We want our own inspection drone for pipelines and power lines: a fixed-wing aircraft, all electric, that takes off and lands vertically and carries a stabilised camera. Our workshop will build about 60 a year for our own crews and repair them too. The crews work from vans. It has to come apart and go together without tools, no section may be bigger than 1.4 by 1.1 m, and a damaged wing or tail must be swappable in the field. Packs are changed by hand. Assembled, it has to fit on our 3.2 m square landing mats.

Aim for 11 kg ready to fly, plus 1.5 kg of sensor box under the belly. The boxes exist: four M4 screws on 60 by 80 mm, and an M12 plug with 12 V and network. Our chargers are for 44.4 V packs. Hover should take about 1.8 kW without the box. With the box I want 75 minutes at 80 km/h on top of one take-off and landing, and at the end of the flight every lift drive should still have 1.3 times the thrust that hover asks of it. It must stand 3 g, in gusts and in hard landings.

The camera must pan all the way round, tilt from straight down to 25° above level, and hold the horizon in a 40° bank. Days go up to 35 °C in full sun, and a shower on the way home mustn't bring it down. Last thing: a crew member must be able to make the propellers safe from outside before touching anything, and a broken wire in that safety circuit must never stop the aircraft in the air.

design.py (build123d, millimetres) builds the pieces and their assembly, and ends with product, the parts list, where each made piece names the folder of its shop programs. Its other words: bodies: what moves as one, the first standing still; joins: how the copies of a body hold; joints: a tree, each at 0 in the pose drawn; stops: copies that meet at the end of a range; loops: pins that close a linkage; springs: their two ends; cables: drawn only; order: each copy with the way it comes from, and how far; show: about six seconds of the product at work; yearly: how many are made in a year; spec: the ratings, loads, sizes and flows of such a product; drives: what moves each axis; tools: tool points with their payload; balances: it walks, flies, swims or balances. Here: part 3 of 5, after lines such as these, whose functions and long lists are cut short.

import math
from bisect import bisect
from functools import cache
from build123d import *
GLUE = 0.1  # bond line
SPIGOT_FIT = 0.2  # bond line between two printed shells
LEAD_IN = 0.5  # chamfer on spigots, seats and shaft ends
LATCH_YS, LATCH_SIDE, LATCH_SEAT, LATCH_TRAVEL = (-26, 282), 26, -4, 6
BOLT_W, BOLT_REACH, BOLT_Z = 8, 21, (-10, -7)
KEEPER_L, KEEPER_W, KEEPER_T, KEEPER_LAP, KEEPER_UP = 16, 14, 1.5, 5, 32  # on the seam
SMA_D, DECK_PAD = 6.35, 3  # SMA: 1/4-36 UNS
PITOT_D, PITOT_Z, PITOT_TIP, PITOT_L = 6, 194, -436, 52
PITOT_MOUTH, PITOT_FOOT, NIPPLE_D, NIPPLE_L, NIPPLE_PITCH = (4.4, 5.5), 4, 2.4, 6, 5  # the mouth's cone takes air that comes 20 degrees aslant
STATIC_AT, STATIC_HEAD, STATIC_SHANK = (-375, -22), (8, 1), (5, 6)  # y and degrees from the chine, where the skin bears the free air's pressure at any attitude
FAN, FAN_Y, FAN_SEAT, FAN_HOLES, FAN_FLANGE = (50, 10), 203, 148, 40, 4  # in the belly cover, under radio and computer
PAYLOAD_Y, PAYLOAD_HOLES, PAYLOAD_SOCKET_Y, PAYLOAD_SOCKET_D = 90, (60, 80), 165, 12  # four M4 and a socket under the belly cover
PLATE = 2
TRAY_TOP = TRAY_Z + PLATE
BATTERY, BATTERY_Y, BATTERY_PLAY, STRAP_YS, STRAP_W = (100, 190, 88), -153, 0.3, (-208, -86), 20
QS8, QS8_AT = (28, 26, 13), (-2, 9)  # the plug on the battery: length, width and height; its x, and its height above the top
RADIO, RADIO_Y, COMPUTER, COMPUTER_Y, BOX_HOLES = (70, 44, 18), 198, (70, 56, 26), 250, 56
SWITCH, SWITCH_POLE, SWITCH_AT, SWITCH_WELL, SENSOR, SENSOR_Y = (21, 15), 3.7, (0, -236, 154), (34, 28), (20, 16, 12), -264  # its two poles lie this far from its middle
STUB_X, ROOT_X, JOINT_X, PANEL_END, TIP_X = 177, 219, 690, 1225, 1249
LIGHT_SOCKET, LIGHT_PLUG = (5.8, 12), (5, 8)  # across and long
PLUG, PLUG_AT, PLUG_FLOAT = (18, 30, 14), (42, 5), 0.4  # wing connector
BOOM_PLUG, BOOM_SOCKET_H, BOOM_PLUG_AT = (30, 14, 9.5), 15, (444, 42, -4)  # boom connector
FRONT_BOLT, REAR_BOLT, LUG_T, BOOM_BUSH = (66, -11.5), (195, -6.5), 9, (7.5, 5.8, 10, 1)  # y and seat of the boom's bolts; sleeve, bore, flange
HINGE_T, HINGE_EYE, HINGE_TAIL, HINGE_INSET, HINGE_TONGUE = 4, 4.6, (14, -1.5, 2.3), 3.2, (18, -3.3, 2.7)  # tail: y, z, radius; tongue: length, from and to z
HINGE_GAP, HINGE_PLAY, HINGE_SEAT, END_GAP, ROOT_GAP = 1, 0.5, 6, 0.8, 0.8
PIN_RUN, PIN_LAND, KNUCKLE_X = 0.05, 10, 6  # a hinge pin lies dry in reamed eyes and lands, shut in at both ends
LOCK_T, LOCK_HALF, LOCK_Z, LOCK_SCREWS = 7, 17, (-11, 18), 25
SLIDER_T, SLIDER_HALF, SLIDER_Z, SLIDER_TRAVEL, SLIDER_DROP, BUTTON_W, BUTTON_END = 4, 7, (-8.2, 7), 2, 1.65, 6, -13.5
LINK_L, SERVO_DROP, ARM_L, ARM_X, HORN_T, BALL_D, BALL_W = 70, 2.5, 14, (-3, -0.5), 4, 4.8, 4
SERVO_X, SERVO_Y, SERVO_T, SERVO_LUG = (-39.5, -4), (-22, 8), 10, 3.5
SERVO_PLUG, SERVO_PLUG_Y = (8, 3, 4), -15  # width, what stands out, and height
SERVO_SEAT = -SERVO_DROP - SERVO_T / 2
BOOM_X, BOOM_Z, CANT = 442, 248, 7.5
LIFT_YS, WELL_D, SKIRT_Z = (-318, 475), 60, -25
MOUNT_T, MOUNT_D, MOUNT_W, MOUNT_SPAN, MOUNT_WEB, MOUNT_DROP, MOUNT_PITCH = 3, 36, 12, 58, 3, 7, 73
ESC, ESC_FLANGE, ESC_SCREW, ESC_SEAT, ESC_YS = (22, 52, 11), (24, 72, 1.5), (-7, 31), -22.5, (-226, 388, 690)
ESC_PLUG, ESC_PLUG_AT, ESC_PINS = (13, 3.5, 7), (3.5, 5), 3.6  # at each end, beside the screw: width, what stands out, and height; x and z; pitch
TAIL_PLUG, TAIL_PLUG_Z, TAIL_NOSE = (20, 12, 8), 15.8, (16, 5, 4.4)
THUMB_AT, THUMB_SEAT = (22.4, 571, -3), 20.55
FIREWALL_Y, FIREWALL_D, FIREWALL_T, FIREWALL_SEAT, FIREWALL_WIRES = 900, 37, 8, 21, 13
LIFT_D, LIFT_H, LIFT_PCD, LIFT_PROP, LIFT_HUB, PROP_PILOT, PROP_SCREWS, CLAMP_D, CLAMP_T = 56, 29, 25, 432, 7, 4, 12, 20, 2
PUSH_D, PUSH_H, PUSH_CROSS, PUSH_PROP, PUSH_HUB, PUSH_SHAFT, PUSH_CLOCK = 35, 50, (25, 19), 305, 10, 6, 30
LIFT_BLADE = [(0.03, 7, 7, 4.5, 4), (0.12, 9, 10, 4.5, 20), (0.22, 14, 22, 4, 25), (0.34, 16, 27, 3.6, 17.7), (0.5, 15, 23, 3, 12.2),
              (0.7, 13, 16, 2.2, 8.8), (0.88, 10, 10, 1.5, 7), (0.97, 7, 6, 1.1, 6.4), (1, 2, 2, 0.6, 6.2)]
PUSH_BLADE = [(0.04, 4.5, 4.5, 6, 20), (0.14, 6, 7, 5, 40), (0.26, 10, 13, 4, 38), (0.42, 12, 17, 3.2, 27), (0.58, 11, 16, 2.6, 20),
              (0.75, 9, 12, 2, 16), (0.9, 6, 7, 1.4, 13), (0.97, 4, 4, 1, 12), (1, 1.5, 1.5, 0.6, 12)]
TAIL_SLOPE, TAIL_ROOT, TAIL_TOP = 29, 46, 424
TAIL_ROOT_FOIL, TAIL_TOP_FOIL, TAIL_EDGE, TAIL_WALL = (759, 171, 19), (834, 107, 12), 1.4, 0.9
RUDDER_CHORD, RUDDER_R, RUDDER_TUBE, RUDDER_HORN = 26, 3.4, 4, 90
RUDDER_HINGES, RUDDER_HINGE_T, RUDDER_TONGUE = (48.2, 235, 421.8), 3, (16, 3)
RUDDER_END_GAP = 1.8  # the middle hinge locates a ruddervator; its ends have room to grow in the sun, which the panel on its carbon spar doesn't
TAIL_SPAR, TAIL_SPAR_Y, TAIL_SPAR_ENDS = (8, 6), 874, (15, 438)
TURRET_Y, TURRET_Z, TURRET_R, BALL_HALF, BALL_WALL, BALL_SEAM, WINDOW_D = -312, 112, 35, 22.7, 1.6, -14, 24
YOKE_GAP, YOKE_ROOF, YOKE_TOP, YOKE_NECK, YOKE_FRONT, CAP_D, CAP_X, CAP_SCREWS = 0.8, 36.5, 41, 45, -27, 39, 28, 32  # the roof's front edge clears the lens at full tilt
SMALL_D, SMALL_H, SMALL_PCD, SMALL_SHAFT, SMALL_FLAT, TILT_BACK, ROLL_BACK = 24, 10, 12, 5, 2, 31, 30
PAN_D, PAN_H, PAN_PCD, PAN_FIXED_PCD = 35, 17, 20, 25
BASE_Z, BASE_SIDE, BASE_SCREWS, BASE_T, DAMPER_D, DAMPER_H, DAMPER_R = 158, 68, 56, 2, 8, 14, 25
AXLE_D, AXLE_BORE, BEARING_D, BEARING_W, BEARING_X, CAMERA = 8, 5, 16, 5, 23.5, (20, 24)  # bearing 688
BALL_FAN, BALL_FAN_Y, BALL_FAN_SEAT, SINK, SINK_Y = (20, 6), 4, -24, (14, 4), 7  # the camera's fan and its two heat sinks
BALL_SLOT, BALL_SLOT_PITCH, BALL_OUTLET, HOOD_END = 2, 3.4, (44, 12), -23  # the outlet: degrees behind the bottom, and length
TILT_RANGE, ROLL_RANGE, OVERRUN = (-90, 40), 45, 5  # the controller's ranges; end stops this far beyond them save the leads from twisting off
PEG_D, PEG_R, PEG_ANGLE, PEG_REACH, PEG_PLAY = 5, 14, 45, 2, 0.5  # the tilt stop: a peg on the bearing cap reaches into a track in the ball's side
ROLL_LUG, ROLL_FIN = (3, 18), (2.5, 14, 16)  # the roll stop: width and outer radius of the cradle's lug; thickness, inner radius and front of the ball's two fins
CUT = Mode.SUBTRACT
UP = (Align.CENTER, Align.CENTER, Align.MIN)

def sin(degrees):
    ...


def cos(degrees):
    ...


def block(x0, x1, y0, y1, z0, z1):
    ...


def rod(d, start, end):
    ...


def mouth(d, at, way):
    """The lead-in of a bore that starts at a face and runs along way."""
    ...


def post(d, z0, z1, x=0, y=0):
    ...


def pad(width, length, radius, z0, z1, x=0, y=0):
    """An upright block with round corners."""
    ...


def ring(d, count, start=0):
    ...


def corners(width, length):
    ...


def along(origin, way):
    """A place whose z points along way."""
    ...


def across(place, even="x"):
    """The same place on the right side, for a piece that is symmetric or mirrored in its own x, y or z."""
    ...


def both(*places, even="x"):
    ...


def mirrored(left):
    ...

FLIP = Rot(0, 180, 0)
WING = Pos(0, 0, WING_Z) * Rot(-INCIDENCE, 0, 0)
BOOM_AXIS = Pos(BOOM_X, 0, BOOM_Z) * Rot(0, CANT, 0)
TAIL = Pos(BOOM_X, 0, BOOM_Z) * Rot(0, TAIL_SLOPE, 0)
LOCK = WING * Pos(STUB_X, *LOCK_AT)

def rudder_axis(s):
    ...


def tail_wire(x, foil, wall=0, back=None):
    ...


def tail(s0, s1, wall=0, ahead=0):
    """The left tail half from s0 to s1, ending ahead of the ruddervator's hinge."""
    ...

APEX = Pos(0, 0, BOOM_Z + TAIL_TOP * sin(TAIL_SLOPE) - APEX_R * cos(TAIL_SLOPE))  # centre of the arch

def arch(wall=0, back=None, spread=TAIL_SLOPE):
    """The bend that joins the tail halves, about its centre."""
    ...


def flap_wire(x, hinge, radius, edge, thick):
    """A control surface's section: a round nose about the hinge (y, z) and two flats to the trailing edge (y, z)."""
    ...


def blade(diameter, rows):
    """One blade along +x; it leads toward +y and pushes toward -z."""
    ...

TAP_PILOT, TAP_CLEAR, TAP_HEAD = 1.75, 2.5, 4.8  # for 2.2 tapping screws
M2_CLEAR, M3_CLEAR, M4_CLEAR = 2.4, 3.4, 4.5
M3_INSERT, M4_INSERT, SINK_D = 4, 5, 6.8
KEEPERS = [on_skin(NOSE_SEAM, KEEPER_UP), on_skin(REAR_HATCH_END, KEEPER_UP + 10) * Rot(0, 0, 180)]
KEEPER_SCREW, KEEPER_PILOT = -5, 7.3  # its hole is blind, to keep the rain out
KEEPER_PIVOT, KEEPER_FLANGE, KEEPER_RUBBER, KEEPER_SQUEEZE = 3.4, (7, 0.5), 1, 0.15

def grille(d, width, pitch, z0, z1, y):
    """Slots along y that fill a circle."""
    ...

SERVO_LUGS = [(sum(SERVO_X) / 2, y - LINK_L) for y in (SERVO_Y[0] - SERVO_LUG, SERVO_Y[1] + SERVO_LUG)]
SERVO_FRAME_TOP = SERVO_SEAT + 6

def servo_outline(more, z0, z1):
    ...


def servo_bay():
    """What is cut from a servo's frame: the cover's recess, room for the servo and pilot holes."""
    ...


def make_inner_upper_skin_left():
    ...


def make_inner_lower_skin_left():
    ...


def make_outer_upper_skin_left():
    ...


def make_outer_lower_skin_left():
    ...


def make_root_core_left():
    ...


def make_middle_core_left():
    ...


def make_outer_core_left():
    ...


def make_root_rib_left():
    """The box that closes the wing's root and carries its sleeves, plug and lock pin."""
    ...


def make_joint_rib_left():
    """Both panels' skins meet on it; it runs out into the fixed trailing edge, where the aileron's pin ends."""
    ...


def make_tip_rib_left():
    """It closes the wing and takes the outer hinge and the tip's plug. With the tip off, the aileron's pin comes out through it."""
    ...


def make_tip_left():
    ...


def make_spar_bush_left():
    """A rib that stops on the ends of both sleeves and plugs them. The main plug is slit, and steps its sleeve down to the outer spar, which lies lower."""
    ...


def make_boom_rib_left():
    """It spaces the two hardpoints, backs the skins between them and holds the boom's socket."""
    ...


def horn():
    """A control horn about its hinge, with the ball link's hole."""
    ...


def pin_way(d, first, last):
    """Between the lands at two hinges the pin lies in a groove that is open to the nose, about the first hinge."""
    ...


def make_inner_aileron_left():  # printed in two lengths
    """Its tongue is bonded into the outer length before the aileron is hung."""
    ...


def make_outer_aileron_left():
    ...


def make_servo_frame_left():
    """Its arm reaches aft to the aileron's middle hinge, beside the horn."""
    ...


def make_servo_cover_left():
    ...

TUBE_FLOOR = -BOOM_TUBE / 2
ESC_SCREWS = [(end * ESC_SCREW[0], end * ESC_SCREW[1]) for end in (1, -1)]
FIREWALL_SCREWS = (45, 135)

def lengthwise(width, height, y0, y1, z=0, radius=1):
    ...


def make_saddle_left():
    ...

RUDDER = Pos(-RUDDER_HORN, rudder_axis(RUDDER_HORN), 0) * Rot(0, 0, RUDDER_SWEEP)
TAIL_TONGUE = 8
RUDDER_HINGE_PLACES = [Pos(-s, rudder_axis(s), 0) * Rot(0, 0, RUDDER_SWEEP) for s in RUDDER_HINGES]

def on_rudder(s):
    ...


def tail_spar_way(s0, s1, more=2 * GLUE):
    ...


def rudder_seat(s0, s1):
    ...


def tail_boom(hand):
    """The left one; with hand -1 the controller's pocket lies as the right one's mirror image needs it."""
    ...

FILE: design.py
@cache
def make_tail_panel_left():
    web, half, (reach, high) = RUDDER_R + 0.7, RUDDER_HINGE_T / 2 + GLUE, RUDDER_TONGUE
    with BuildPart() as panel:
        add([tail(TAIL_ROOT, TAIL_TOP, 0, web), RUDDER * servo_outline(0, SERVO_SEAT, SERVO_FRAME_TOP)])
        with BuildPart(mode=Mode.PRIVATE) as room:
            add(tail(TAIL_ROOT - 1, TAIL_TOP + 1, TAIL_WALL, web + TAIL_WALL))
            add(RUDDER * servo_outline(1.5, -30, SERVO_FRAME_TOP), mode=CUT)
            for s, length in ((TAIL_ROOT + 5, 12), (190, 4), (305, 4), (TAIL_TOP - 5, 12)):  # ribs round the spar
                add(block(-s - length / 2, -s + length / 2, TAIL_SPAR_Y - 6, TAIL_SPAR_Y + 6, -20, 20), mode=CUT)
            add([place * block(-4, 4, -reach - 2, 0, -20, 20) for place in RUDDER_HINGE_PLACES], mode=CUT)
        add(room.part, mode=CUT)
        add([place * block(-half - more, half + less, -reach - GLUE, 0, -high / 2 - GLUE, high / 2 + GLUE)
             for place, less, more in zip(RUDDER_HINGE_PLACES, (2, 0, 0), (0, 0, 2))], mode=CUT)
        add([RUDDER * cutter for cutter in servo_bay()] + [tail_spar_way(TAIL_ROOT - 1, TAIL_TOP + 1)], mode=CUT)
    return panel.part


def make_tail_arch():
    left = APEX.inverse() * TAIL
    twice = lambda solids: [half for solid in solids for half in (left * solid, (left * solid).mirror(Plane.YZ))]
    with BuildPart() as part:
        add(arch())
        add(twice([Solid.extrude(Face(tail_wire(-TAIL_TOP - 0.5, TAIL_TOP_FOIL, TAIL_WALL + GLUE, rudder_axis(TAIL_TOP) - 49)), (TAIL_TONGUE, 0, 0))]))
        add(arch(1.1, 915, TAIL_SLOPE - 6.5), mode=CUT)
        add(twice([tail_spar_way(TAIL_TOP - 1, TAIL_SPAR_ENDS[1]), rudder_seat(TAIL_TOP - 1, TAIL_TOP + HINGE_SEAT + 0.5),
                   rod(5, (TAIL_TONGUE + 1 - TAIL_TOP, 856, 0), (-TAIL_TOP - 20, 858, -1))]), mode=CUT)
    return part.part


@cache
def make_ruddervator_left():
    s0, s1 = TAIL_ROOT + RUDDER_END_GAP, TAIL_TOP - RUDDER_END_GAP
    halves = [RUDDER_HINGE_T / 2 + gap for gap in (RUDDER_END_GAP, END_GAP, RUDDER_END_GAP)]
    low, middle, high = RUDDER_HINGE_PLACES
    with BuildPart() as part:
        loft([Face(flap_wire(-s, (rudder_axis(s), 0), RUDDER_R, (rudder_axis(s) + RUDDER_CHORD, 0), TAIL_EDGE)) for s in (s0, s1)], ruled=True)
        add(RUDDER * horn())
        add([rod(RUDDER_TUBE + PIN_RUN, on_rudder(s0 - 1), on_rudder(s1 + 1)), middle * crosswise(RUDDER_TUBE + HINGE_PLAY / 2, -2 * PIN_LAND, 2 * PIN_LAND)], mode=CUT)
        add(pin_way(RUDDER_TUBE, high, middle) + pin_way(RUDDER_TUBE, middle, RUDDER * Pos(HINGE_T + PIN_LAND / 2, 0, 0)), mode=CUT)
        add([place * block(-half, half, -10, RUDDER_R + HINGE_GAP, -10, 10) for place, half in zip(RUDDER_HINGE_PLACES, halves)], mode=CUT)
    return part.part


def make_ruddervator_hinge():
    """It lies flat, about the pin; its tongue is bonded into the tail panel."""
    with BuildPart() as hinge:
        with BuildSketch():
            Circle(RUDDER_R)
            with Locations((-RUDDER_TONGUE[0] / 2, 0)):
                RectangleRounded(*RUDDER_TONGUE, 1)
            Circle((RUDDER_TUBE + PIN_RUN) / 2, mode=CUT)
        extrude(amount=RUDDER_HINGE_T / 2, both=True)
    return hinge.part


# ---------------------------------------------------------------- motor mounts: z is the motor's axis, and the motor bears on z = 0

LIFT_HOLES = ring(LIFT_PCD, 4, 45)
PUSH_HOLES = [(PUSH_CROSS[0] / 2, 0), (-PUSH_CROSS[0] / 2, 0), (0, PUSH_CROSS[1] / 2), (0, -PUSH_CROSS[1] / 2)]
FIREWALL_WIRE_HOLES = [(-FIREWALL_WIRES * cos(angle), -FIREWALL_WIRES * sin(angle)) for angle in FIREWALL_SCREWS]
MOUNT_BORE, FIREWALL_BORE, FIREWALL_WIRE_D, FIREWALL_THREAD = 10, 10, 6.5, 8


def motor_mount_outline():
    with BuildSketch() as outline:
        Circle(MOUNT_D / 2)
        SlotCenterToCenter(MOUNT_PITCH, MOUNT_W, rotation=90)
        fillet([v for v in outline.vertices() if abs(v.X) > 1 and 1 < abs(v.Y) < MOUNT_D / 2], 5)
    return outline.sketch


def make_motor_mount():
    with BuildPart() as mount:
        extrude(Pos(0, 0, -MOUNT_T) * motor_mount_outline(), amount=MOUNT_T + MOUNT_DROP)
        add(block(-50, 50, -MOUNT_SPAN / 2, MOUNT_SPAN / 2, 0, 20), mode=CUT)
        add([block(-50, 50, side * (MOUNT_SPAN / 2 + MOUNT_WEB), side * 60, -20, MOUNT_DROP - MOUNT_T) for side in (-1, 1)], mode=CUT)
        Hole(MOUNT_BORE / 2)
        with Locations((0, -MOUNT_PITCH / 2), (0, MOUNT_PITCH / 2)):
            Hole(M4_CLEAR / 2)
        with Locations(*[Pos(x, y, -MOUNT_T) * FLIP for x, y in LIFT_HOLES]):
            CounterSinkHole(M3_CLEAR / 2, SINK_D / 2, counter_sink_angle=90)
    return mount.part


def make_firewall():
    with BuildPart() as wall:
        Cylinder(FIREWALL_D / 2, FIREWALL_T, align=(Align.CENTER, Align.CENTER, Align.MAX))
        chamfer(wall.edges().filter_by(GeomType.CIRCLE), 0.5)
        Hole(FIREWALL_BORE / 2)
        with Locations(*PUSH_HOLES):
            Hole(M3_CLEAR / 2)
        with Locations(*FIREWALL_WIRE_HOLES):
            Hole(FIREWALL_WIRE_D / 2)
        for angle in FIREWALL_SCREWS:
            radial = Pos(0, 0, -FIREWALL_T / 2) * Rot(0, 0, angle) * Rot(0, 90, 0)
            add([radial * post(3, FIREWALL_D / 2 - FIREWALL_THREAD, FIREWALL_D), radial * post(2.5, 0, FIREWALL_D)], mode=CUT)  # M3
    return wall.part


def make_propeller_clamp():
    with BuildPart() as clamp:
        with BuildSketch():
            Circle(CLAMP_D / 2)
            with Locations(*ring(PROP_SCREWS, 2, 90)):
                Circle(M3_CLEAR / 2, mode=CUT)
        extrude(amount=CLAMP_T)
    return clamp.part


# ---------------------------------------------------------------- camera turret, about the ball's centre

TILT_MOTOR = Pos(TILT_BACK, 0, 0) * Rot(0, -90, 0)
ROLL_MOTOR = Pos(0, ROLL_BACK, 0) * Rot(90, 0, 0)
SMALL_HOLES = ring(SMALL_PCD, 3, 60)
SMALL_FLOOR, CAP_FLOOR, KEY_L, MOTOR_BORE, YOKE_SEAT = 1.6, 2.1, 4.5, SMALL_D + 1.6, YOKE_ROOF + 2.2
BALL_SCREW_Z, BALL_GRIP = 27.5, 2
CHEEK_X, DUCT_X, DUCT_Z, DUCT_D, DUCT_W, DUCT_END = BALL_HALF + YOKE_GAP, 31.4, 38.7, 2.6, 6, 10.5  # open to the inside: the leads are laid in with their plugs on
WINDOW_Y, WINDOW_T, BEARING_SEAT = -32.3, 1.5, BEARING_D + 0.02
CAMERA_BACK, CAMERA_SCREW_Y = ROLL_BACK - SMALL_H - KEY_L - 0.5, 4
PEG = Pos(-CAP_X, PEG_R * cos(PEG_ANGLE), PEG_R * sin(PEG_ANGLE)) * Rot(0, 90, 0)
PEG_L, PEG_HOLE = CAP_X - BALL_HALF + PEG_REACH, PEG_D + 2 * PEG_PLAY


def crosswise(d, x0, x1, y=0):
    return rod(d, (x0, y, 0), (x1, y, 0))


def turret_body():
    with BuildPart() as body:
        with BuildSketch(Plane.XZ):
            with BuildLine():
                Polyline((0, -TURRET_R), (0, YOKE_TOP), (TURRET_R, YOKE_TOP), (TURRET_R, 0))
                RadiusArc((TURRET_R, 0), (0, -TURRET_R), TURRET_R)
            make_face()
        revolve(axis=Axis.Z)
    return Rot(0, 0, 90) * body.part


def keyed(d, flat, z0, z1):
    """A shaft with a flat, or its hole."""
    return post(d, z0, z1) - block(flat, d, -d, d, z0, z1)


def motor_screw_ways(place):
    return [place * post(d, -10, z, x, y) for x, y in SMALL_HOLES for d, z in ((M2_CLEAR, 1), (4.2, -SMALL_FLOOR))]


def make_yoke():
    with BuildPart() as yoke:
        add([turret_body(), post(PAN_D - 5, YOKE_TOP, YOKE_NECK)])
        add([block(-CHEEK_X, CHEEK_X, -50, 50, -50, YOKE_ROOF), block(-50, 50, -50, YOKE_FRONT, 0, 50)], mode=CUT)
        for side in (1, -1):
            add([crosswise(CAP_D + 0.4, side * CAP_X, side * 50), *(crosswise(TAP_PILOT, 0, side * 50, y) for y in (-CAP_SCREWS / 2, CAP_SCREWS / 2))], mode=CUT)
        add(lengthwise(2 * DUCT_X + DUCT_D, DUCT_Z + DUCT_D / 2 - DUCT_END, -DUCT_W / 2, DUCT_W / 2, (DUCT_Z + DUCT_D / 2 + DUCT_END) / 2, 2), mode=CUT)
        add([crosswise(MOTOR_BORE, 0, 50), crosswise(BEARING_SEAT, 0, -50), post(10, 0, 50)], mode=CUT)
        add([post(d, 0, top, x, y) for d, top in ((M2_CLEAR, 50), (4.2, YOKE_SEAT)) for x, y in ring(PAN_PCD, 4, 45)], mode=CUT)
        add([mouth(BEARING_SEAT, (-CAP_X, 0, 0), (1, 0, 0)), mouth(MOTOR_BORE, (CAP_X, 0, 0), (-1, 0, 0))], mode=CUT)
        add([PEG * post(PEG_HOLE, 0, PEG_L), PEG * mouth(PEG_HOLE, (0, 0, 0), (0, 0, 1))], mode=CUT)
    return yoke.part


def yoke_cap(side, pockets):
    with BuildPart() as cap:
        add(turret_body() & crosswise(CAP_D, side * CAP_X, side * 50))
        add(pockets + [block(side * CAP_X, side * (DUCT_X + DUCT_D / 2), -DUCT_W / 2, DUCT_W / 2, DUCT_END if side > 0 else 0, 30)], mode=CUT)
        for y in (-CAP_SCREWS / 2, CAP_SCREWS / 2):
            add([crosswise(TAP_CLEAR, 0, side * 50, y), crosswise(TAP_HEAD, side * (CAP_X + CAP_FLOOR), side * 50, y)], mode=CUT)
    return cap.part


def make_motor_cap():
    return yoke_cap(1, [crosswise(SMALL_D + 0.3, 0, TILT_BACK), *motor_screw_ways(TILT_MOTOR)])


def make_bearing_cap():
    """Its peg goes through the yoke's cheek once the ball is in."""
    with BuildPart() as cap:
        add(yoke_cap(-1, [crosswise(BEARING_D + 4, 0, -BEARING_X - BEARING_W), crosswise(BEARING_D - 2.5, 0, -DUCT_X - DUCT_D / 2)]))
        add(PEG * post(PEG_D, 0, PEG_L))
        chamfer(cap.edges().sort_by(Axis.X)[-1], LEAD_IN)
    return cap.part


def ball(wall, y0, y1):
    return Solid.make_sphere(TURRET_R - wall) & block(wall - BALL_HALF, BALL_HALF - wall, y0, y1, -50, 50)


def ball_bosses(y0, y1):
    return [lengthwise(6, 12, y0, y1, side * (BALL_SCREW_Z + 3), 2.5) for side in (1, -1)]


def ball_screw_ways(d, y0, y1):
    return [rod(d, (0, y0, side * BALL_SCREW_Z), (0, y1, side * BALL_SCREW_Z)) for side in (1, -1)]


def fan_shelf():
    """A collar round the inlet, with a tray on it into which the fan slides from ahead."""
    half = BALL_FAN[0] / 2 + GLUE
    shelf = pad(2 * half + 2.4, 2 * half + 2.4, 1, -50, BALL_FAN_SEAT + 1.5, 0, BALL_FAN_Y)
    return shelf - block(-half, half, -50, BALL_FAN_Y + half, BALL_FAN_SEAT, 0) - post(BALL_FAN[0] - 1.5, -50, 0, 0, BALL_FAN_Y)


def peg_track(wall):
    """The arc in which the peg runs while the ball tilts, with a wall round it."""
    beyond = OVERRUN - math.degrees(PEG_PLAY / PEG_R)
    low, high = TILT_RANGE[0] - beyond, TILT_RANGE[1] + beyond
    with BuildPart() as track:
        with BuildSketch(Plane.YZ.offset(-BALL_HALF)):
            with BuildLine(mode=Mode.PRIVATE):
                arc = CenterArc((0, 0), PEG_R, PEG_ANGLE + low, high - low)
            SlotArc(arc, PEG_HOLE + 2 * wall)
        extrude(amount=PEG_REACH + YOKE_GAP + wall)
    return track.part


def roll_fins():
    half, (thick, inner, front) = ROLL_LUG[0] / 2, ROLL_FIN
    return [Rot(0, side * (ROLL_RANGE + OVERRUN), 0) * block(side * half, side * (half + thick), front, 50, inner, 50) for side in (1, -1)]


def make_ball_rear():
    """Air comes in at the bottom and leaves behind it: as the ball tilts down, both turn into the lee."""
    face = TILT_BACK - SMALL_H
    with BuildPart() as shell:
        add(ball(0, BALL_SEAM, 50))
        add(ball(BALL_WALL, BALL_SEAM - 1, ROLL_BACK) - crosswise(SMALL_D + 3.4, face - KEY_L, 50) - crosswise(AXLE_D + 5, -17, -50) - ball_bosses(BALL_SEAM - 2, BALL_SEAM + 7.5) - fan_shelf()
            - peg_track(BALL_WALL) - roll_fins(), mode=CUT)
        add(peg_track(0), mode=CUT)
        add(grille(BALL_FAN[0] - 2, BALL_SLOT, BALL_SLOT_PITCH, -50, BALL_FAN_SEAT, BALL_FAN_Y), mode=CUT)  # inlet
        add([Rot(BALL_OUTLET[0], 0, 0) * pad(BALL_SLOT, BALL_OUTLET[1], 0.45 * BALL_SLOT, -50, 6.5 - TURRET_R, k * BALL_SLOT_PITCH) for k in range(-4, 5)], mode=CUT)  # outlet
        add([crosswise(SMALL_D + 0.8, face, 50), TILT_MOTOR * keyed(SMALL_SHAFT + GLUE, SMALL_FLAT + GLUE / 2, 0, 20), crosswise(AXLE_D + GLUE, 0, -50)], mode=CUT)
        add([mouth(SMALL_D + 0.8, (BALL_HALF, 0, 0), (-1, 0, 0)), mouth(SMALL_SHAFT + GLUE, (face, 0, 0), (-1, 0, 0)), mouth(AXLE_D + GLUE, (-BALL_HALF, 0, 0), (1, 0, 0))], mode=CUT)
        add(motor_screw_ways(ROLL_MOTOR) + ball_screw_ways(TAP_PILOT, BALL_SEAM, BALL_SEAM + 6), mode=CUT)
    return shell.part


def make_ball_front():
    inner = math.sqrt((TURRET_R - BALL_WALL) ** 2 - BALL_SEAM ** 2) - SPIGOT_FIT
    lip = lambda d, y0, y1: rod(d, (0, y0, 0), (0, y1, 0)) & block(-14, 14, -50, 50, -50, 50)
    with BuildPart() as shell:
        add(ball(0, WINDOW_Y, BALL_SEAM))
        add(ball(BALL_WALL, WINDOW_Y + WINDOW_T + 1.2, BALL_SEAM + 1) - ball_bosses(-50, 0), mode=CUT)
        add(lip(2 * inner, BALL_SEAM - 3, BALL_SEAM + 3) - rod(2 * inner - 3, (0, -30, 0), (0, 0, 0)) - block(-3.4, 3.4, BALL_SEAM, 0, -50, 50))
        add(rod(WINDOW_D - 1.5, (0, WINDOW_Y + WINDOW_T, 0), (0, HOOD_END, 0)))  # a hood round the lens keeps the cooling air off the glass
        add(ball_screw_ways(TAP_CLEAR, -50, 0) + ball_screw_ways(TAP_HEAD, -50, BALL_SEAM - BALL_GRIP), mode=CUT)
        add([rod(WINDOW_D + 2 * GLUE, (0, -50, 0), (0, WINDOW_Y + WINDOW_T, 0)), rod(WINDOW_D - 3.5, (0, -50, 0), (0, -20, 0))], mode=CUT)
    return shell.part


def make_camera_cradle():
    half = CAMERA[0] / 2 + GLUE
    with BuildPart() as cradle:
        add(rod(SMALL_D + 2, (0, CAMERA_BACK, 0), (0, ROLL_BACK - SMALL_H, 0)))
        add([block(side * half, side * (half + 2), 0, CAMERA_BACK + 1, -4.5, 4.5) for side in (1, -1)])
        add(block(-ROLL_LUG[0] / 2, ROLL_LUG[0] / 2, CAMERA_BACK, ROLL_BACK - SMALL_H, 0, ROLL_LUG[1]))
        add([ROLL_MOTOR * keyed(SMALL_SHAFT + GLUE, SMALL_FLAT + GLUE / 2, 0, 20), crosswise(M2_CLEAR, -20, 20, CAMERA_SCREW_Y)], mode=CUT)
        add(ROLL_MOTOR * mouth(SMALL_SHAFT + GLUE, (0, 0, SMALL_H), (0, 0, 1)), mode=CUT)
    return cradle.part


AXLE_L, AXLE_HEAD = BEARING_X + BEARING_W - 17, (10.4, 1)


def make_tilt_axle():
    with BuildPart() as axle:
        with BuildSketch(Plane.XZ):
            r = AXLE_D / 2 - 0.005
            Polygon((AXLE_BORE / 2, -AXLE_L), (r - 0.4, -AXLE_L), (r, 0.4 - AXLE_L), (r, 0), (AXLE_HEAD[0] / 2, 0), (AXLE_HEAD[0] / 2, AXLE_HEAD[1]), (AXLE_BORE / 2, AXLE_HEAD[1]), align=None)
        revolve(axis=Axis.Z)
    return axle.part


DAMPERS = ring(2 * DAMPER_R, 4, 45)


def make_turret_base():
    with BuildPart() as base:
        with BuildSketch():
            RectangleRounded(BASE_SIDE, BASE_SIDE, 7)
            Circle(PAN_D / 2 + 2, mode=CUT)
            with Locations(*corners(BASE_SCREWS, BASE_SCREWS), *DAMPERS):
                Circle(M3_CLEAR / 2, mode=CUT)
        extrude(amount=BASE_T)
    return base.part


def make_turret_plate():
    with BuildPart() as plate:
        with BuildSketch():
            Circle(DAMPER_R + 4.8)
            Circle(9, mode=CUT)
            with Locations(*DAMPERS, *ring(PAN_FIXED_PCD, 4, 45)):
                Circle(M3_CLEAR / 2, mode=CUT)
            with PolarLocations(21, 4):
                Circle(5, mode=CUT)
        extrude(amount=BASE_T)
    return plate.part


# ---------------------------------------------------------------- right-hand pieces

def make_inner_upper_skin_right():
    return mirrored(make_inner_upper_skin_left())


def make_inner_lower_skin_right():
    return mirrored(make_inner_lower_skin_left())


def make_outer_upper_skin_right():
    return mirrored(make_outer_upper_skin_left())


def make_outer_lower_skin_right():
    return mirrored(make_outer_lower_skin_left())


def make_root_rib_right():
    return mirrored(make_root_rib_left())


def make_root_core_right():
    return mirrored(make_root_core_left())


def make_middle_core_right():
    return mirrored(make_middle_core_left())


def make_outer_core_right():
    return mirrored(make_outer_core_left())


def make_boom_rib_right():
    return mirrored(make_boom_rib_left())


def make_spar_bush_right():
    return mirrored(make_spar_bush_left())


def make_joint_rib_right():
    return mirrored(make_joint_rib_left())


def make_tip_rib_right():
    return mirrored(make_tip_rib_left())


def make_tip_right():
    return mirrored(make_tip_left())


def make_inner_aileron_right():
    return mirrored(make_inner_aileron_left())


def make_outer_aileron_right():
    return mirrored(make_outer_aileron_left())


def make_servo_frame_right():
    return mirrored(make_servo_frame_left())


def make_servo_cover_right():
    return mirrored(make_servo_cover_left())


def make_saddle_right():
    return mirrored(make_saddle_left())


def make_tail_boom_right():
    return mirrored(tail_boom(-1))


def make_tail_panel_right():
    return mirrored(make_tail_panel_left())


def make_ruddervator_right():
    return mirrored(make_ruddervator_left())


# ---------------------------------------------------------------- standard parts

STANDARD = {
    "Keeper screw": "TAPPING 2.2x9.5", "Nose cover screw": "TAPPING 2.2x9.5", "Controller screw": "TAPPING 2.2x9.5", "Servo screw": "TAPPING 2.2x6.5",
    "Servo cover screw": "TAPPING 2.2x6.5", "Cap screw": "TAPPING 2.2x6.5", "Shell screw": "TAPPING 2.2x6.5", "Tip screw": "TAPPING 2.9x9.5", "Fan screw": "TAPPING 2.9x9.5",
    "Frame screw": "ISO7380 M3x8", "Tray screw": "ISO7380 M3x6", "Board screw": "ISO7380 M3x6", "Leg screw": "ISO7380 M4x12",
    "Belly insert": "INSERT M3x6", "Belly screw": "ISO7380 M3x8", "Rail insert": "INSERT M3x6", "Rail screw": "ISO7380 M3x8", "Payload insert": "INSERT M4x8",
    "Lock insert": "INSERT M3x6", "Lock screw": "ISO10642 M3x12", "Pin screw": "ISO4762 M4x10", "Boom bolt": "ISO4762 M5x20",
    "Mount insert": "INSERT M4x6", "Mount screw": "ISO7380 M4x8", "Lift motor screw": "ISO10642 M3x8", "Propeller screw": "ISO7380 M3x14",
    "Tail insert": "INSERT M3x6", "Firewall screw": "ISO7380 M3x8", "Pusher motor screw": "ISO4762 M3x12", "Pusher washer": "ISO7089 M6", "Pusher nut": "ISO7040 M6",
    "Arm screw": "ISO4762 M2x6", "Horn screw": "ISO4762 M2x10", "Horn nut": "ISO4032 M2",
    "Turret insert": "INSERT M3x6", "Turret screw": "ISO7380 M3x6", "Base screw": "ISO7380 M3x6", "Plate screw": "ISO7380 M3x6", "Yoke screw": "ISO4762 M2x10",
    "Gimbal motor screw": "ISO4762 M2x4", "Camera screw": "ISO4762 M2x5"}
HEADS = {"ISO4762": {2: (3.8, 2, 1.5), 3: (5.5, 3, 2.5), 4: (7, 4, 3), 5: (8.5, 5, 4)}, "ISO7380": {3: (5.7, 1.65, 2), 4: (7.6, 2.2, 2.5)},
         "ISO10642": {3: (6.7, 1.86, 2)}, "TAPPING": {2.2: (4.2, 1.8, 1.5), 2.9: (5.5, 2.4, 2)}}  # across, high, socket
WASHERS, NUTS = {6: (6.4, 12, 1.6)}, {2: (4, 1.6, 0), 6: (10, 5.2, 1.8)}


def hexagon(flats, z0, z1):
    return Solid.extrude(Face(Wire.make_polygon([(x, y, z0) for x, y in ring(flats / cos(30), 6)])), (0, 0, z1 - z0))

def screw(kind, d, length):
    wide, high, socket = HEADS[kind][d]
    r, rim, top = d / 2, wide / 2, 0 if kind == "ISO10642" else high
    end = [(0.2, -length), (r, 0.8 * d - length)] if kind == "TAPPING" else [(0.8 * r, -length), (r, 0.1 * d - length)]
    head = {"ISO4762": [(r, 0), (rim, 0), (rim, 0.9 * high), (0.92 * rim, high)], "ISO10642": [(r, -high), (rim, 0)],
            "ISO7380": [(r, 0), (rim, 0), (rim, 0.15 * high), (0.85 * rim, 0.55 * high), (0.45 * rim, high)],
            "TAPPING": [(r, 0), (rim, 0), (rim, 0.55 * high), (0.66 * rim, high)]}[kind]
    with BuildPart() as part:
        with BuildSketch(Plane.XZ):
            Polygon((0, -length), *end, *head, (0, top), align=None)
        revolve(axis=Axis.Z)
        add(hexagon(socket, top - 0.55 * high, top), mode=CUT)
    return part.part


def tube(outer, inner, z0, z1):
    with BuildPart() as part:
        add(post(outer, z0, z1))
        add(post(inner, z0, z1), mode=CUT)
    return part.part


def shaft(outer, inner, z0, z1):
    """A tube with a lead-in at both ends."""
    with BuildPart() as part:
        add(tube(outer, inner, z0, z1))
        chamfer(part.edges().filter_by(GeomType.CIRCLE).sort_by(SortBy.RADIUS)[-2:], LEAD_IN)
    return part.part


def nut(d, flats, high, collar=0):
    with BuildPart() as part:
        add([hexagon(flats, 0, high), post(flats - 0.6, 0, high + collar)])
        Hole(d / 2)
    return part.part


@cache
def standard(name):
    kind, size = STANDARD[name].split()
    d, *length = (float(number) for number in size.lstrip("M").split("x"))
    if kind in HEADS:
        return screw(kind, d, *length)
    if kind == "INSERT":
        return tube(d + 1, d, -length[0], 0)
    if kind == "ISO7089":
        return tube(WASHERS[d][1], WASHERS[d][0], 0, WASHERS[d][2])
    return nut(d, *NUTS[d])


def square_tube(side, bore, y0, y1):
    with BuildPart() as part:
        with BuildSketch(Plane.XZ.offset(-y1)):
            RectangleRounded(side, side, 1.5)
            RectangleRounded(bore, bore, 0.5, mode=CUT)
        extrude(amount=y1 - y0)
        chamfer([edge for end in part.faces().filter_by(Axis.Y) for edge in end.outer_wire().edges()], LEAD_IN)
    return part.part


# ---------------------------------------------------------------- bought drives, all inside

# Outrunners: bearing (bore, outside, width) and its two heights, base and its thickness, stator (yoke, outside, from, to, teeth), bell (from, roof, magnets)
LIFT_MOTOR = dict(bearing=(6, 13, 5), seats=(1.5, 17.5), base=(34, 5), stator=(30, 48, 8, 23, 24), bell=(6, 25.5, 28))
PUSH_MOTOR = dict(bearing=(5, 10, 4), seats=(1.5, 38), base=(PUSH_D, 6), stator=(16, 28, 11, 39, 12), bell=(7, 43.5, 14))
PUSH_THREAD = 20


def motor_base(motor, holes, windows=()):
    (_, outside, width), (low, high) = motor["bearing"], motor["seats"]
    with BuildPart() as base:
        add([post(motor["base"][0], 0, motor["base"][1]), post(outside + 3, 0, high + width)])
        add([post(outside, 0, low + width), post(outside - 2, 0, high), post(outside, high, high + width)], mode=CUT)
        add([post(3, 0, motor["base"][1], x, y) for x, y in holes] + [post(FIREWALL_WIRE_D, 0, motor["base"][1], x, y) for x, y in windows], mode=CUT)
    return base.part


def wound_stator(bore, yoke, outside, z0, z1, teeth):
    pitch = math.pi * yoke / teeth
    with BuildPart() as stator:
        with BuildSketch(Plane.XY.offset(z0)):
            Circle(yoke / 2)
            with PolarLocations(outside / 4, teeth):
                Rectangle(outside / 2 - 0.3, 0.45 * pitch)
            Circle(bore / 2, mode=CUT)
        extrude(amount=z1 - z0)
        with BuildSketch(Plane.XY.offset(z0 - 0.4 * pitch)):
            with PolarLocations((yoke + outside) / 4, teeth):
                Rectangle((outside - yoke) / 2 - 1.6, 0.92 * pitch)
        extrude(amount=z1 - z0 + 0.8 * pitch)
    return stator.part


def motor_bell(motor, d, high, rim):
    """Flux ring, magnets, spoked roof and shaft."""
    (shaft, _, width), (low, top), (_, stator, z0, z1, _), (skirt, roof, magnets) = motor["bearing"], motor["seats"], motor["stator"], motor["bell"]
    r, hub, ring_r = shaft / 2 - 0.02, top + width + 0.05, d / 2 - 1.4
    with BuildPart() as bell:
        with BuildSketch(Plane.XZ):
            Polygon((0, low - 1), (r + 1, low - 1), (r + 1, low - 0.05), (r, low - 0.05), (r, hub), (r + 1, hub), (r + 1, hub + 0.6), (10, hub + 0.6), (10, roof), (ring_r, roof),
                    (ring_r, skirt), (d / 2, skirt), (d / 2, rim), (10, high), (0, high), align=None)
        revolve(axis=Axis.Z)
        with BuildSketch(Plane.XY.offset(z0)):
            with PolarLocations((stator / 2 + 0.3 + ring_r + 0.2) / 2, magnets):
                Rectangle(ring_r - stator / 2 - 0.1, 0.75 * math.pi * stator / magnets)
        extrude(amount=z1 - z0)
        add([post(0.75 * (ring_r - 11), roof - 1, high, x, y) for x, y in ring(ring_r + 10, 8)], mode=CUT)
    return bell.part


def motor_stator(motor):
    return wound_stator(motor["bearing"][1] + 3, *motor["stator"])


def motor_bearing(motor):
    bore, outside, width = motor["bearing"]
    with BuildPart() as bearing:
        add(tube(outside, bore, 0, width))
        add([tube(outside - 1.6, bore + 1.6, z, z + 0.3) for z in (0, width - 0.3)], mode=CUT)
    return bearing.part


def make_lift_bell():
    with BuildPart() as bell:
        add([motor_bell(LIFT_MOTOR, LIFT_D, LIFT_H, LIFT_H - 2), post(PROP_PILOT - 0.02, LIFT_H, LIFT_H + 4)])
        add([post(3, LIFT_H - 6, LIFT_H, x, y) for x, y in ring(PROP_SCREWS, 2, 90)], mode=CUT)
    return bell.part


def make_pusher_bell():
    with BuildPart() as bell:
        add([motor_bell(PUSH_MOTOR, PUSH_D, PUSH_H, PUSH_H - 4), post(PUSH_SHAFT, PUSH_H, PUSH_H + PUSH_THREAD)])
    return bell.part


@cache
def propeller(d, hub_d, hub, bore, holes=()):
    """Two blades on a hub that stands on z = 0."""
    one = Pos(0, 0, hub / 2) * blade(d, LIFT_BLADE if d == LIFT_PROP else PUSH_BLADE)
    with BuildPart() as part:
        add([post(hub_d, 0, hub), one, one.rotate(Axis.Z, 180)])
        add([post(bore, -1, hub + 1), post(hub_d, -5, 0), post(hub_d, hub, hub + 5), *(post(3.2, -1, hub + 1, x, y) for x, y in holes)], mode=CUT)
    return part.part


def make_lift_propeller():
    return propeller(LIFT_PROP, CLAMP_D + 2, LIFT_HUB, PROP_PILOT + 0.02, tuple(ring(PROP_SCREWS, 2, 90)))


def make_pusher_propeller():
    return propeller(PUSH_PROP, CLAMP_D, PUSH_HUB, PUSH_SHAFT + 0.1)


GRIP = 0.02  # by which a plug's sprung nose is larger than its socket, on each side


def keyed_nose(size, key, more=0):
    """The nose of a flat plug that goes in toward -y. One corner is cut off, toward key along x."""
    x, z = size[0] / 2 - 0.8 + more, size[2] / 2 - 0.8 + more
    outline = Wire.make_polygon([(key * a, 0, b) for a, b in ((-x, -z), (x, -z), (x, z - 1), (x - 1, z), (-x, z))])
    return Solid.extrude(Face(outline), (0, -1.5 * size[1], 0))


def lead_plug(size, key):
    with BuildPart() as plug:
        add([lengthwise(size[0], size[2], 0, size[1], 0, 0.6), keyed_nose(size, key, GRIP)])
    return plug.part


MOTOR_END, SUPPLY_END = (Rot(0, 0, turn) * Pos(ESC_PLUG_AT[0], ESC[1] / 2, ESC_PLUG_AT[1]) for turn in (0, 180))
SERVO_SOCKET = Pos(SERVO_X[1], SERVO_PLUG_Y, 0) * Rot(0, 0, -90)


def make_speed_controller():
    with BuildPart() as esc:
        add([pad(*ESC_FLANGE[:2], 3, -ESC_FLANGE[2], 0), pad(*ESC[:2], 1, 0, ESC[2] - ESC_FLANGE[2])])
        with BuildSketch(Plane.XY.offset(-ESC_FLANGE[2])), GridLocations(4.4, 1, 5, 1):
            SlotOverall(ESC[1], 1.2, rotation=90)
        extrude(amount=-1.5)
        with Locations(*ESC_SCREWS):
            Hole(TAP_CLEAR / 2)
        add([MOTOR_END * keyed_nose(ESC_PLUG, 1), SUPPLY_END * keyed_nose(ESC_PLUG, -1)], mode=CUT)
    return esc.part


def make_servo():
    """About its output shaft."""
    with BuildPart() as case:
        add(pad(SERVO_X[1] - SERVO_X[0], SERVO_Y[1] - SERVO_Y[0], 1.5, -SERVO_T / 2, SERVO_T / 2, sum(SERVO_X) / 2, sum(SERVO_Y) / 2))
        add(pad(8, SERVO_Y[1] - SERVO_Y[0] + 2 * SERVO_LUG + 5.6, 2, -1, 1, sum(SERVO_X) / 2, sum(SERVO_Y) / 2))
        add([post(TAP_CLEAR, -2, 2, x, y + LINK_L) for x, y in SERVO_LUGS], mode=CUT)
        add([crosswise(5.04, SERVO_X[1] - 9, 0), crosswise(7.1, SERVO_X[1] - 9.1, SERVO_X[1] - 6.95), SERVO_SOCKET * keyed_nose(SERVO_PLUG, 1)], mode=CUT)
    return case.part


def make_servo_arm():
    with BuildPart() as arm:
        with BuildSketch(Plane.YZ.offset(ARM_X[0])):
            Circle(3.6)
            SlotCenterPoint((0, -ARM_L / 2), (0, -ARM_L), 5)
            with Locations((0, -ARM_L)):
                Circle(1, mode=CUT)
        extrude(amount=ARM_X[1] - ARM_X[0])
        add([crosswise(5, SERVO_X[1] - 9, ARM_X[0]), crosswise(7, SERVO_X[1] - 9, SERVO_X[1] - 7)])
    return arm.part


LINK_ENDS = [(0, -LINK_L, -SERVO_DROP - ARM_L), (0, 0, -ARM_L)]
LINK_X, LINK_LENGTH = ARM_X[1] + BALL_W / 2, math.hypot(LINK_L, SERVO_DROP)


def make_pushrod():
    with BuildPart() as link:
        add([rod(2.5, (0, 0, 0), (0, LINK_LENGTH, 0)), *(crosswise(7.4, -1.4, 1.4, y) for y in (0, LINK_LENGTH))])
        add([rod(4, (0, y, 0), (0, y + 12, 0)) for y in (3.5, LINK_LENGTH - 15.5)])
        with Locations((0, 0, 0), (0, LINK_LENGTH, 0)):
            Sphere(BALL_D / 2 + 0.03, mode=CUT)
    return link.part


def make_link_ball():
    with BuildPart() as part:
        Sphere(BALL_D / 2)
        Box(BALL_D, BALL_D, BALL_W, mode=Mode.INTERSECT)
        Hole(1.05)
    return part.part


def gimbal_stator(d, high, bore, holes, thread):
    """A gimbal motor's base with its encoder, bearing tube and windings."""
    floor = 0.35 * high
    with BuildPart() as stator:
        add([post(d, 0, floor), post(bore + 4, 0, 0.72 * high), wound_stator(bore + 3, bore + 4.5, d - 6, 0.47 * high, 0.64 * high, 12)])
        add([post(bore + 0.04, 0, high), post(bore + 2.1, 0, 1.25), *(post(thread, 0, floor, x, y) for x, y in holes)], mode=CUT)
    return stator.part


def gimbal_rotor(d, high, bore):
    with BuildPart() as rotor:
        add([tube(d, d - 5.4, 0.38 * high, high), post(d, 0.72 * high + 0.05, high), post(bore, 0.2, high), post(bore + 2, 0.2, 1.2)])
    return rotor.part


def make_gimbal_rotor():
    with BuildPart() as rotor:
        add([gimbal_rotor(SMALL_D, SMALL_H, SMALL_SHAFT), keyed(SMALL_SHAFT, SMALL_FLAT, SMALL_H, SMALL_H + KEY_L)])
    return rotor.part


PAN_SHAFT, PAN_HOLES, PAN_FIXED_HOLES = 12, ring(PAN_PCD, 4, 45), ring(PAN_FIXED_PCD, 4, 45)


def make_pan_rotor():
    with BuildPart() as rotor:
        add(gimbal_rotor(PAN_D, PAN_H, PAN_SHAFT))
        add([post(2, PAN_H - 4.5, PAN_H, x, y) for x, y in PAN_HOLES], mode=CUT)
    return rotor.part


# ---------------------------------------------------------------- bought equipment

def make_camera():
    side, length = CAMERA
    with BuildPart() as camera:
        add([lengthwise(side, side, CAMERA_BACK - length, CAMERA_BACK, 0, 2), rod(16, (0, CAMERA_BACK - length, 0), (0, -24, 0)), rod(19, (0, -22, 0), (0, -27, 0))])
        add([rod(15, (0, -26, 0), (0, -28, 0)), *(crosswise(2, side * 6, side * 11, CAMERA_SCREW_Y) for side in (1, -1))], mode=CUT)
    return camera.part


def fan(side, high, holes=0):
    """It stands on z = 0 and blows upward."""
    bore, hub = side - 1 - side / 25, 0.42 * side
    with BuildPart() as unit:
        add(pad(side, side, side / 12, 0, high))
        add(post(bore, 0, high), mode=CUT)
        add([post(hub, 0.5, high), *(Rot(0, 0, turn) * block(-bore / 2 - 0.2, bore / 2 + 0.2, -0.8, 0.8, high - 1, high) for turn in (0, 90))])
        add([Rot(0, 0, k * 360 / 7) * Pos(0, 0, 0.45 * high) * Rot(35, 0, 0) * block(hub / 4, 0.46 * bore, -0.4 * high, 0.4 * high, -0.4, 0.4) for k in range(7)])
        if holes:
            add([post(d, z, high, x, y) for d, z in ((M3_CLEAR, 0), (6, FAN_FLANGE)) for x, y in corners(holes, holes)], mode=CUT)
    return unit.part


def make_heat_sink():
    side, high = SINK
    with BuildPart() as sink:
        Box(side, side, high, align=UP)
        with Locations((0, 0, 1)), GridLocations(2.2, 1, 6, 1):
            Box(1.4, side, high, align=UP, mode=CUT)
    return sink.part


def make_damper():
    with BuildPart() as damper:
        with BuildSketch(Plane.XZ):
            with BuildLine():
                r, waist = DAMPER_D / 2, (DAMPER_D / 2 - 0.8, DAMPER_H / 2)
                Polyline((r, 3), (r, 0), (1.5, 0), (1.5, 5), (0, 5), (0, DAMPER_H - 5), (1.5, DAMPER_H - 5), (1.5, DAMPER_H), (r, DAMPER_H), (r, DAMPER_H - 3))
                ThreePointArc((r, DAMPER_H - 3), waist, (r, 3))
            make_face()
        revolve(axis=Axis.Z)
    return damper.part


def case(size, ports=0, fins=0, tapped=False):
    """A boxed unit that stands on z = 0, with sockets along both sides."""
    width, length, high = size
    with BuildPart() as unit:
        add(pad(width, length, 3, 0, high))
        chamfer(unit.edges().group_by(Axis.Z)[-1], 1)
        if ports:
            with Locations((0, 0, high / 2)), GridLocations(width, 12, 2, ports):
                Box(4, 9, 4.5, mode=CUT)
        if fins:
            with Locations((0, 0, high)), GridLocations(5, 1, fins, 1):
                Box(3, length, 10, mode=CUT)
        if tapped:
            add([post(3, 0, 6, side * BOX_HOLES / 2) for side in (1, -1)], mode=CUT)
    return unit.part


def qs8(x0, x1, less=0):
    """A stretch of the QS8 connector's body, about the battery's underside."""
    return Pos(0, 0, BATTERY[2] + QS8_AT[1]) * Rot(0, 90, 0) * pad(QS8[2] - less, QS8[1] - less, 2, x0, x1)


def make_battery():
    """A pack with a carrying handle and its socket on top."""
    top, face = BATTERY[2], QS8_AT[0]
    with BuildPart() as pack:
        add([case(BATTERY), pad(18, QS8[1] + 5, 2, top, top + QS8_AT[1] + QS8[2] / 2 + 1, face - 9), pad(10, 84, 3, top, top + 15, -30)])
        add([qs8(face - 9, face, 2), block(-40, -22, -37, 37, top, top + 12)], mode=CUT)
    return pack.part


def make_battery_plug():
    with BuildPart() as plug:
        add([qs8(QS8_AT[0], QS8_AT[0] + QS8[0]), qs8(QS8_AT[0] - 8.5, QS8_AT[0], 2 - 2 * GRIP)])
    return plug.part


def make_airspeed_sensor():
    """The middle nipple takes the total pressure. The outer two are joined inside, so that a sideslip cancels out."""
    with BuildPart() as sensor:
        add([case(SENSOR), *(rod(NIPPLE_D, (x, 0, PITOT_Z - TRAY_TOP), (x, -SENSOR[1] / 2 - NIPPLE_L, PITOT_Z - TRAY_TOP)) for x in (-NIPPLE_PITCH, 0, NIPPLE_PITCH))])
    return sensor.part


def make_battery_strap():
    width, high = BATTERY[0], BATTERY[2] + PLATE
    with BuildPart() as strap:
        with BuildSketch(Plane.XZ), Locations((0, high / 2)):
            RectangleRounded(width + 2.4, high + 2.4, 1.2)
            Rectangle(width, high, mode=CUT)
        extrude(amount=STRAP_W / 2, both=True)
        add(pad(12, STRAP_W + 4, 2, high + 0.6, high + 4, 20))
    return strap.part


def make_arming_switch():
    width, length = SWITCH[0] - 0.2, SWITCH[1] - 0.2
    with BuildPart() as switch:
        add([pad(width, length, 1.5, -11, 0), pad(width + 2, length + 2, 1.5, 0, 2), *(block(x - 0.4, x + 0.4, y - 2.4, y + 2.4, -17, -11) for x in (-3.5, 3.5) for y in (-SWITCH_POLE, SWITCH_POLE))])
        with BuildSketch(Plane.XZ):
            Polygon((-8, 2), (8, 2), (8, 5), (0, 3.2), (-8, 2.6), align=None)
            Polygon((-width / 2 - 0.5, -PLATE), (-width / 2, -8), (width / 2, -8), (width / 2 + 0.5, -PLATE), align=None)
        extrude(amount=4, both=True)
    return switch.part


def make_latch_housing():
    (z0, z1), half = BOLT_Z, LATCH_SIDE / 2
    with BuildPart() as housing:
        add([pad(LATCH_SIDE, LATCH_SIDE, 2, LATCH_SEAT, 0.8), pad(LATCH_SIDE + 8, LATCH_SIDE, 2, LATCH_SEAT - 1.5, LATCH_SEAT), pad(BOLT_W + 8, LATCH_SIDE, 2, z0 - 1.5, LATCH_SEAT)])
        add([pad(12.2, 10 + LATCH_TRAVEL, 1.5, z1, 1), pad(20, 20, 2, 0.3, 1), block(-BOLT_W / 2 - 0.05, BOLT_W / 2 + 0.05, -half, half - 3, z0 - 0.05, z1 + 0.05)], mode=CUT)
    return housing.part


def make_latch_bolt():
    (z0, z1), knob = BOLT_Z, -LATCH_TRAVEL / 2
    with BuildPart() as bolt:
        with BuildSketch(Plane.YZ):
            Polygon((2, z0), (2, z1), (-BOLT_REACH, z1), (-BOLT_REACH, z0 + 0.8), (1.5 - BOLT_REACH, z0), align=None)
        extrude(amount=BOLT_W / 2, both=True)
        add([pad(12, 10, 1.5, z1 + 0.1, 0.8, 0, knob), block(-3, 3, knob - 3, knob + 3, z1 - 1, z1 + 1)])
        with Locations((0, knob, 0.8)), GridLocations(1, 2.6, 1, 3):
            Box(9, 1.2, 1.2, mode=CUT)
    return bolt.part


KEEPER_GRIP = KEEPER_T + KEEPER_RUBBER - KEEPER_SQUEEZE


def make_keeper_bush():
    """The screw is tightened on it, and its flange squeezes a rubber washer onto the keeper."""
    with BuildPart() as bush:
        add([post(KEEPER_PIVOT, 0, KEEPER_GRIP), post(KEEPER_FLANGE[0], KEEPER_GRIP, KEEPER_GRIP + KEEPER_FLANGE[1])])
        Hole(1.15)
    return bush.part


SMA_TOP, SMA_NUT = 8, 1.8


def make_antenna_jack():
    with BuildPart() as jack:
        add([post(SMA_D, -DECK_PAD, SMA_TOP), hexagon(8, -DECK_PAD - 2, -DECK_PAD), post(4, -DECK_PAD - 7, -DECK_PAD)])
    return jack.part


def antenna(high):
    with BuildPart() as whip:
        with BuildSketch(Plane.XZ):
            Polygon((SMA_D / 2, SMA_NUT), (4.4, SMA_NUT), (4.4, 12), (3.4, 18), (2.8, high), (0, high), (0, SMA_TOP + 0.6), (SMA_D / 2, SMA_TOP + 0.6), align=None)
        revolve(axis=Axis.Z)
        fillet(whip.edges().group_by(Axis.Z)[-1], 2)
    return whip.part


def make_pitot_tube():
    """It takes the total pressure only: so near the nose no static hole reads true."""
    with BuildPart() as probe:
        Cylinder(PITOT_D / 2, PITOT_L, align=UP)
        chamfer(probe.edges().group_by(Axis.Z)[0], LEAD_IN)
        add([pad(PITOT_D + 4, PITOT_D + 1, 2, PITOT_L - PITOT_FOOT, PITOT_L), post(NIPPLE_D, PITOT_L, PITOT_L + NIPPLE_L)])
        add([post(1.4, 0, PITOT_L + NIPPLE_L), Solid.make_cone(PITOT_MOUTH[0] / 2, 0.7, PITOT_MOUTH[1])], mode=CUT)
    return probe.part


def make_static_port():
    """Its face lies flush with the skin, on z = 0."""
    with BuildPart() as port:
        add([post(d, -deep, 0) for d, deep in (STATIC_HEAD, STATIC_SHANK, (NIPPLE_D, STATIC_SHANK[1] + NIPPLE_L))])
        Hole(0.6)
    return port.part


def light_nose(more=0):
    return keyed(4 + 2 * more, 1.4 + more, -6, 0)


def make_light_socket():
    with BuildPart() as socket:
        add(post(LIGHT_SOCKET[0], -LIGHT_SOCKET[1], 0))
        add(light_nose(), mode=CUT)
    return socket.part


def make_light_plug():
    with BuildPart() as plug:
        add([post(LIGHT_PLUG[0], 0, LIGHT_PLUG[1]), light_nose(GRIP)])
    return plug.part


# At each joint of the airframe the socket is on the battery's side. Its sleeves lie sunk in an insulating nose, and the bare pins stand in the shroud of the dead part.

def plug_nose(play, z0, z1):
    """The keyed nose of the wing and boom sockets or, with play, the shroud in which the plug's pins float."""
    return Solid.extrude(Face(Wire.make_polygon([(x * (4.5 + play), y * (11.5 - x + play), z0) for x, y in ((-1, -1), (1, -1), (1, 1), (-1, 1))])), (0, 0, z1 - z0))


def make_wing_socket():
    length, width, high = PLUG
    with BuildPart() as socket:
        add([pad(high, width, 3, -length, 0), pad(high + 4, width + 4, 4, -1.5, 0), plug_nose(0, 0, ROOT_GAP + 6)])
        add(plug_contacts(ROOT_GAP + 1, ROOT_GAP + 6), mode=CUT)
    return socket.part


def make_wing_plug():
    length, width, high = PLUG
    with BuildPart() as plug:
        add([pad(high, width, 3, 0, length), pad(high + 4, width + 4, 4, 0, 1.5)])
        add(plug_nose(PLUG_FLOAT, 0, 6.2), mode=CUT)
        add(plug_contacts(1.5, 6.2, 0.1))
    return plug.part


def plug_contacts(z0, z1, play=0):
    """The socket's sprung sleeves or, with play, the plug's pins."""
    power = [post(d - play, z0, z1, x, side * y) for d, x, y in ((3.5, -1.8, 8.5), (2, 2.4, 7.8)) for side in (-1, 1)]
    return power + [post(1 - play, z0, z1, x, y) for x in (-2.4, 0, 2.4) for y in (-3.6, -1.2, 1.2, 3.6)]


def make_boom_socket():
    with BuildPart() as socket:
        add([pad(*BOOM_PLUG[:2], 2, 0.2, BOOM_SOCKET_H + 0.2), Rot(0, 0, 90) * plug_nose(0, -6, 0.2)])
        add([Rot(0, 0, 90) * contact for contact in plug_contacts(-6, -1)], mode=CUT)
    return socket.part


def make_boom_plug():
    with BuildPart() as plug:
        add(pad(*BOOM_PLUG[:2], 2, -BOOM_PLUG[2], 0))
        add(Rot(0, 0, 90) * plug_nose(PLUG_FLOAT, -6.2, 0), mode=CUT)
        add([Rot(0, 0, 90) * contact for contact in plug_contacts(-6.2, -1.5, 0.1)])
    return plug.part


def make_boom_bush():
    """The bolt is tightened on it, metal to metal; the saddle's nylon lug only lies between its flange and the hardpoint."""
    outside, bore, flange, thick = BOOM_BUSH
    with BuildPart() as bush:
        add([post(outside, -LUG_T, 0), post(flange, 0, thick)])
        Hole(bore / 2)
    return bush.part


PAYLOAD_SOCKET_L = 14


def make_payload_socket():
    with BuildPart() as socket:
        add([post(PAYLOAD_SOCKET_D, 0, PAYLOAD_SOCKET_L), post(PAYLOAD_SOCKET_D + 4, -2.5, 0)])
        add(post(PAYLOAD_SOCKET_D - 3, -2.5, 6), mode=CUT)
    return socket.part


def tail_contacts(y0, y1, play=0):
    """The pusher's pair, and six small ones."""
    contacts = [(2.6, x, 0) for x in (-5.8, 5.8)] + [(1, x, z) for x in (-2.4, 0, 2.4) for z in (-1, 1)]
    return [rod(d - play, (x, y0, z), (x, y1, z)) for d, x, z in contacts]


def make_tail_socket():
    (width, length, high), (wide, deep, thick) = TAIL_PLUG, TAIL_NOSE
    with BuildPart() as socket:
        add([lengthwise(width, high, -length, -0.3, 0, 2), lengthwise(wide, thick, -0.3, deep)])
        add(tail_contacts(0.5, deep), mode=CUT)
    return socket.part


def make_tail_plug():
    """Its shroud floats round the socket's nose by far more than the tail tube's play, so that it carries no load."""
    (width, length, high), (wide, deep, thick) = TAIL_PLUG, TAIL_NOSE
    with BuildPart() as plug:
        add(lengthwise(width, high, 0, length, 0, 2))
        add(lengthwise(wide + 2 * PLUG_FLOAT, thick + 2 * PLUG_FLOAT, 0, deep + 0.3), mode=CUT)
        add(tail_contacts(1, deep + 0.3, 0.1))
    return plug.part


THUMB_L = 8


def make_thumb_screw():
    with BuildPart() as thumb:
        add([post(9, 0, 3.5), post(3, -THUMB_L, 0)])
        add([post(1, 0, 3.5, x, y) for x, y in ring(9.3, 16)], mode=CUT)
    return thumb.part


# ---------------------------------------------------------------- places of the copies: the left side's come first

def spots(points, z=0, turn=Rot()):
    return [Pos(x, y, z) * turn for x, y in points]


def each(places, locals_):
    return [place * local for place in places for local in locals_]


def spar_at(x, at):
    return WING * Pos(x, *at) * SPANWISE


def between(place, start, end):
    return place * along(start, Vector(end) - Vector(start))


def distance(start, end):
    return (Vector(end) - Vector(start)).length


SPANWISE, UPRIGHT, AFT = Plane.YZ.location, Rot(90, 0, 0), Rot(-90, 0, 0)
RIGHT_WING, RIGHT_TAIL, RIGHT_BOOM = across(WING), across(TAIL), across(BOOM_AXIS)
KEEPER_PIVOTS = both(*each(KEEPERS, [Pos(0, KEEPER_SCREW, 0.1)]))
LOCK_FACE = LOCK * SPANWISE
LOCK_SPRING = LOCK_FACE * Pos(0, SLIDER_Z[1], SLIDER_T / 2 + 0.1 - LOCK_T) * AFT
LOCK_HOLES = ring(LOCK_SCREWS, 2)
WING_FACE = STUB_X + ROOT_GAP
LIFTS = [BOOM_AXIS * Pos(0, y, TUBE_FLOOR - MOUNT_T) * FLIP for y in LIFT_YS]
LIFT_HUBS = both(*each(LIFTS, [Pos(0, 0, LIFT_H)]))
MOUNT_EARS = ring(MOUNT_PITCH, 2, 90)
PUSHER = BOOM_AXIS * Pos(0, FIREWALL_Y + FIREWALL_T, 0) * AFT
PUSHER_HUB = PUSHER * Pos(0, 0, PUSH_H) * Rot(0, 0, PUSH_CLOCK - CANT)
FIREWALL_SEATS = [PUSHER * Pos(0, 0, -FIREWALL_T / 2) * Rot(0, 0, angle) * Rot(0, 90, 0) * Pos(0, 0, FIREWALL_SEAT) for angle in FIREWALL_SCREWS]
ESC_PLACES = [Pos(0, y, ESC_SEAT) * Rot(0, 0, 180 * (y < 0)) for y in ESC_YS]  # each with its motor end toward its motor
ESCS = each([BOOM_AXIS, RIGHT_BOOM], ESC_PLACES)
THUMBS = [BOOM_AXIS * Pos(0, *THUMB_AT[1:]) * Rot(0, side * 90, 0) for side in (1, -1)]
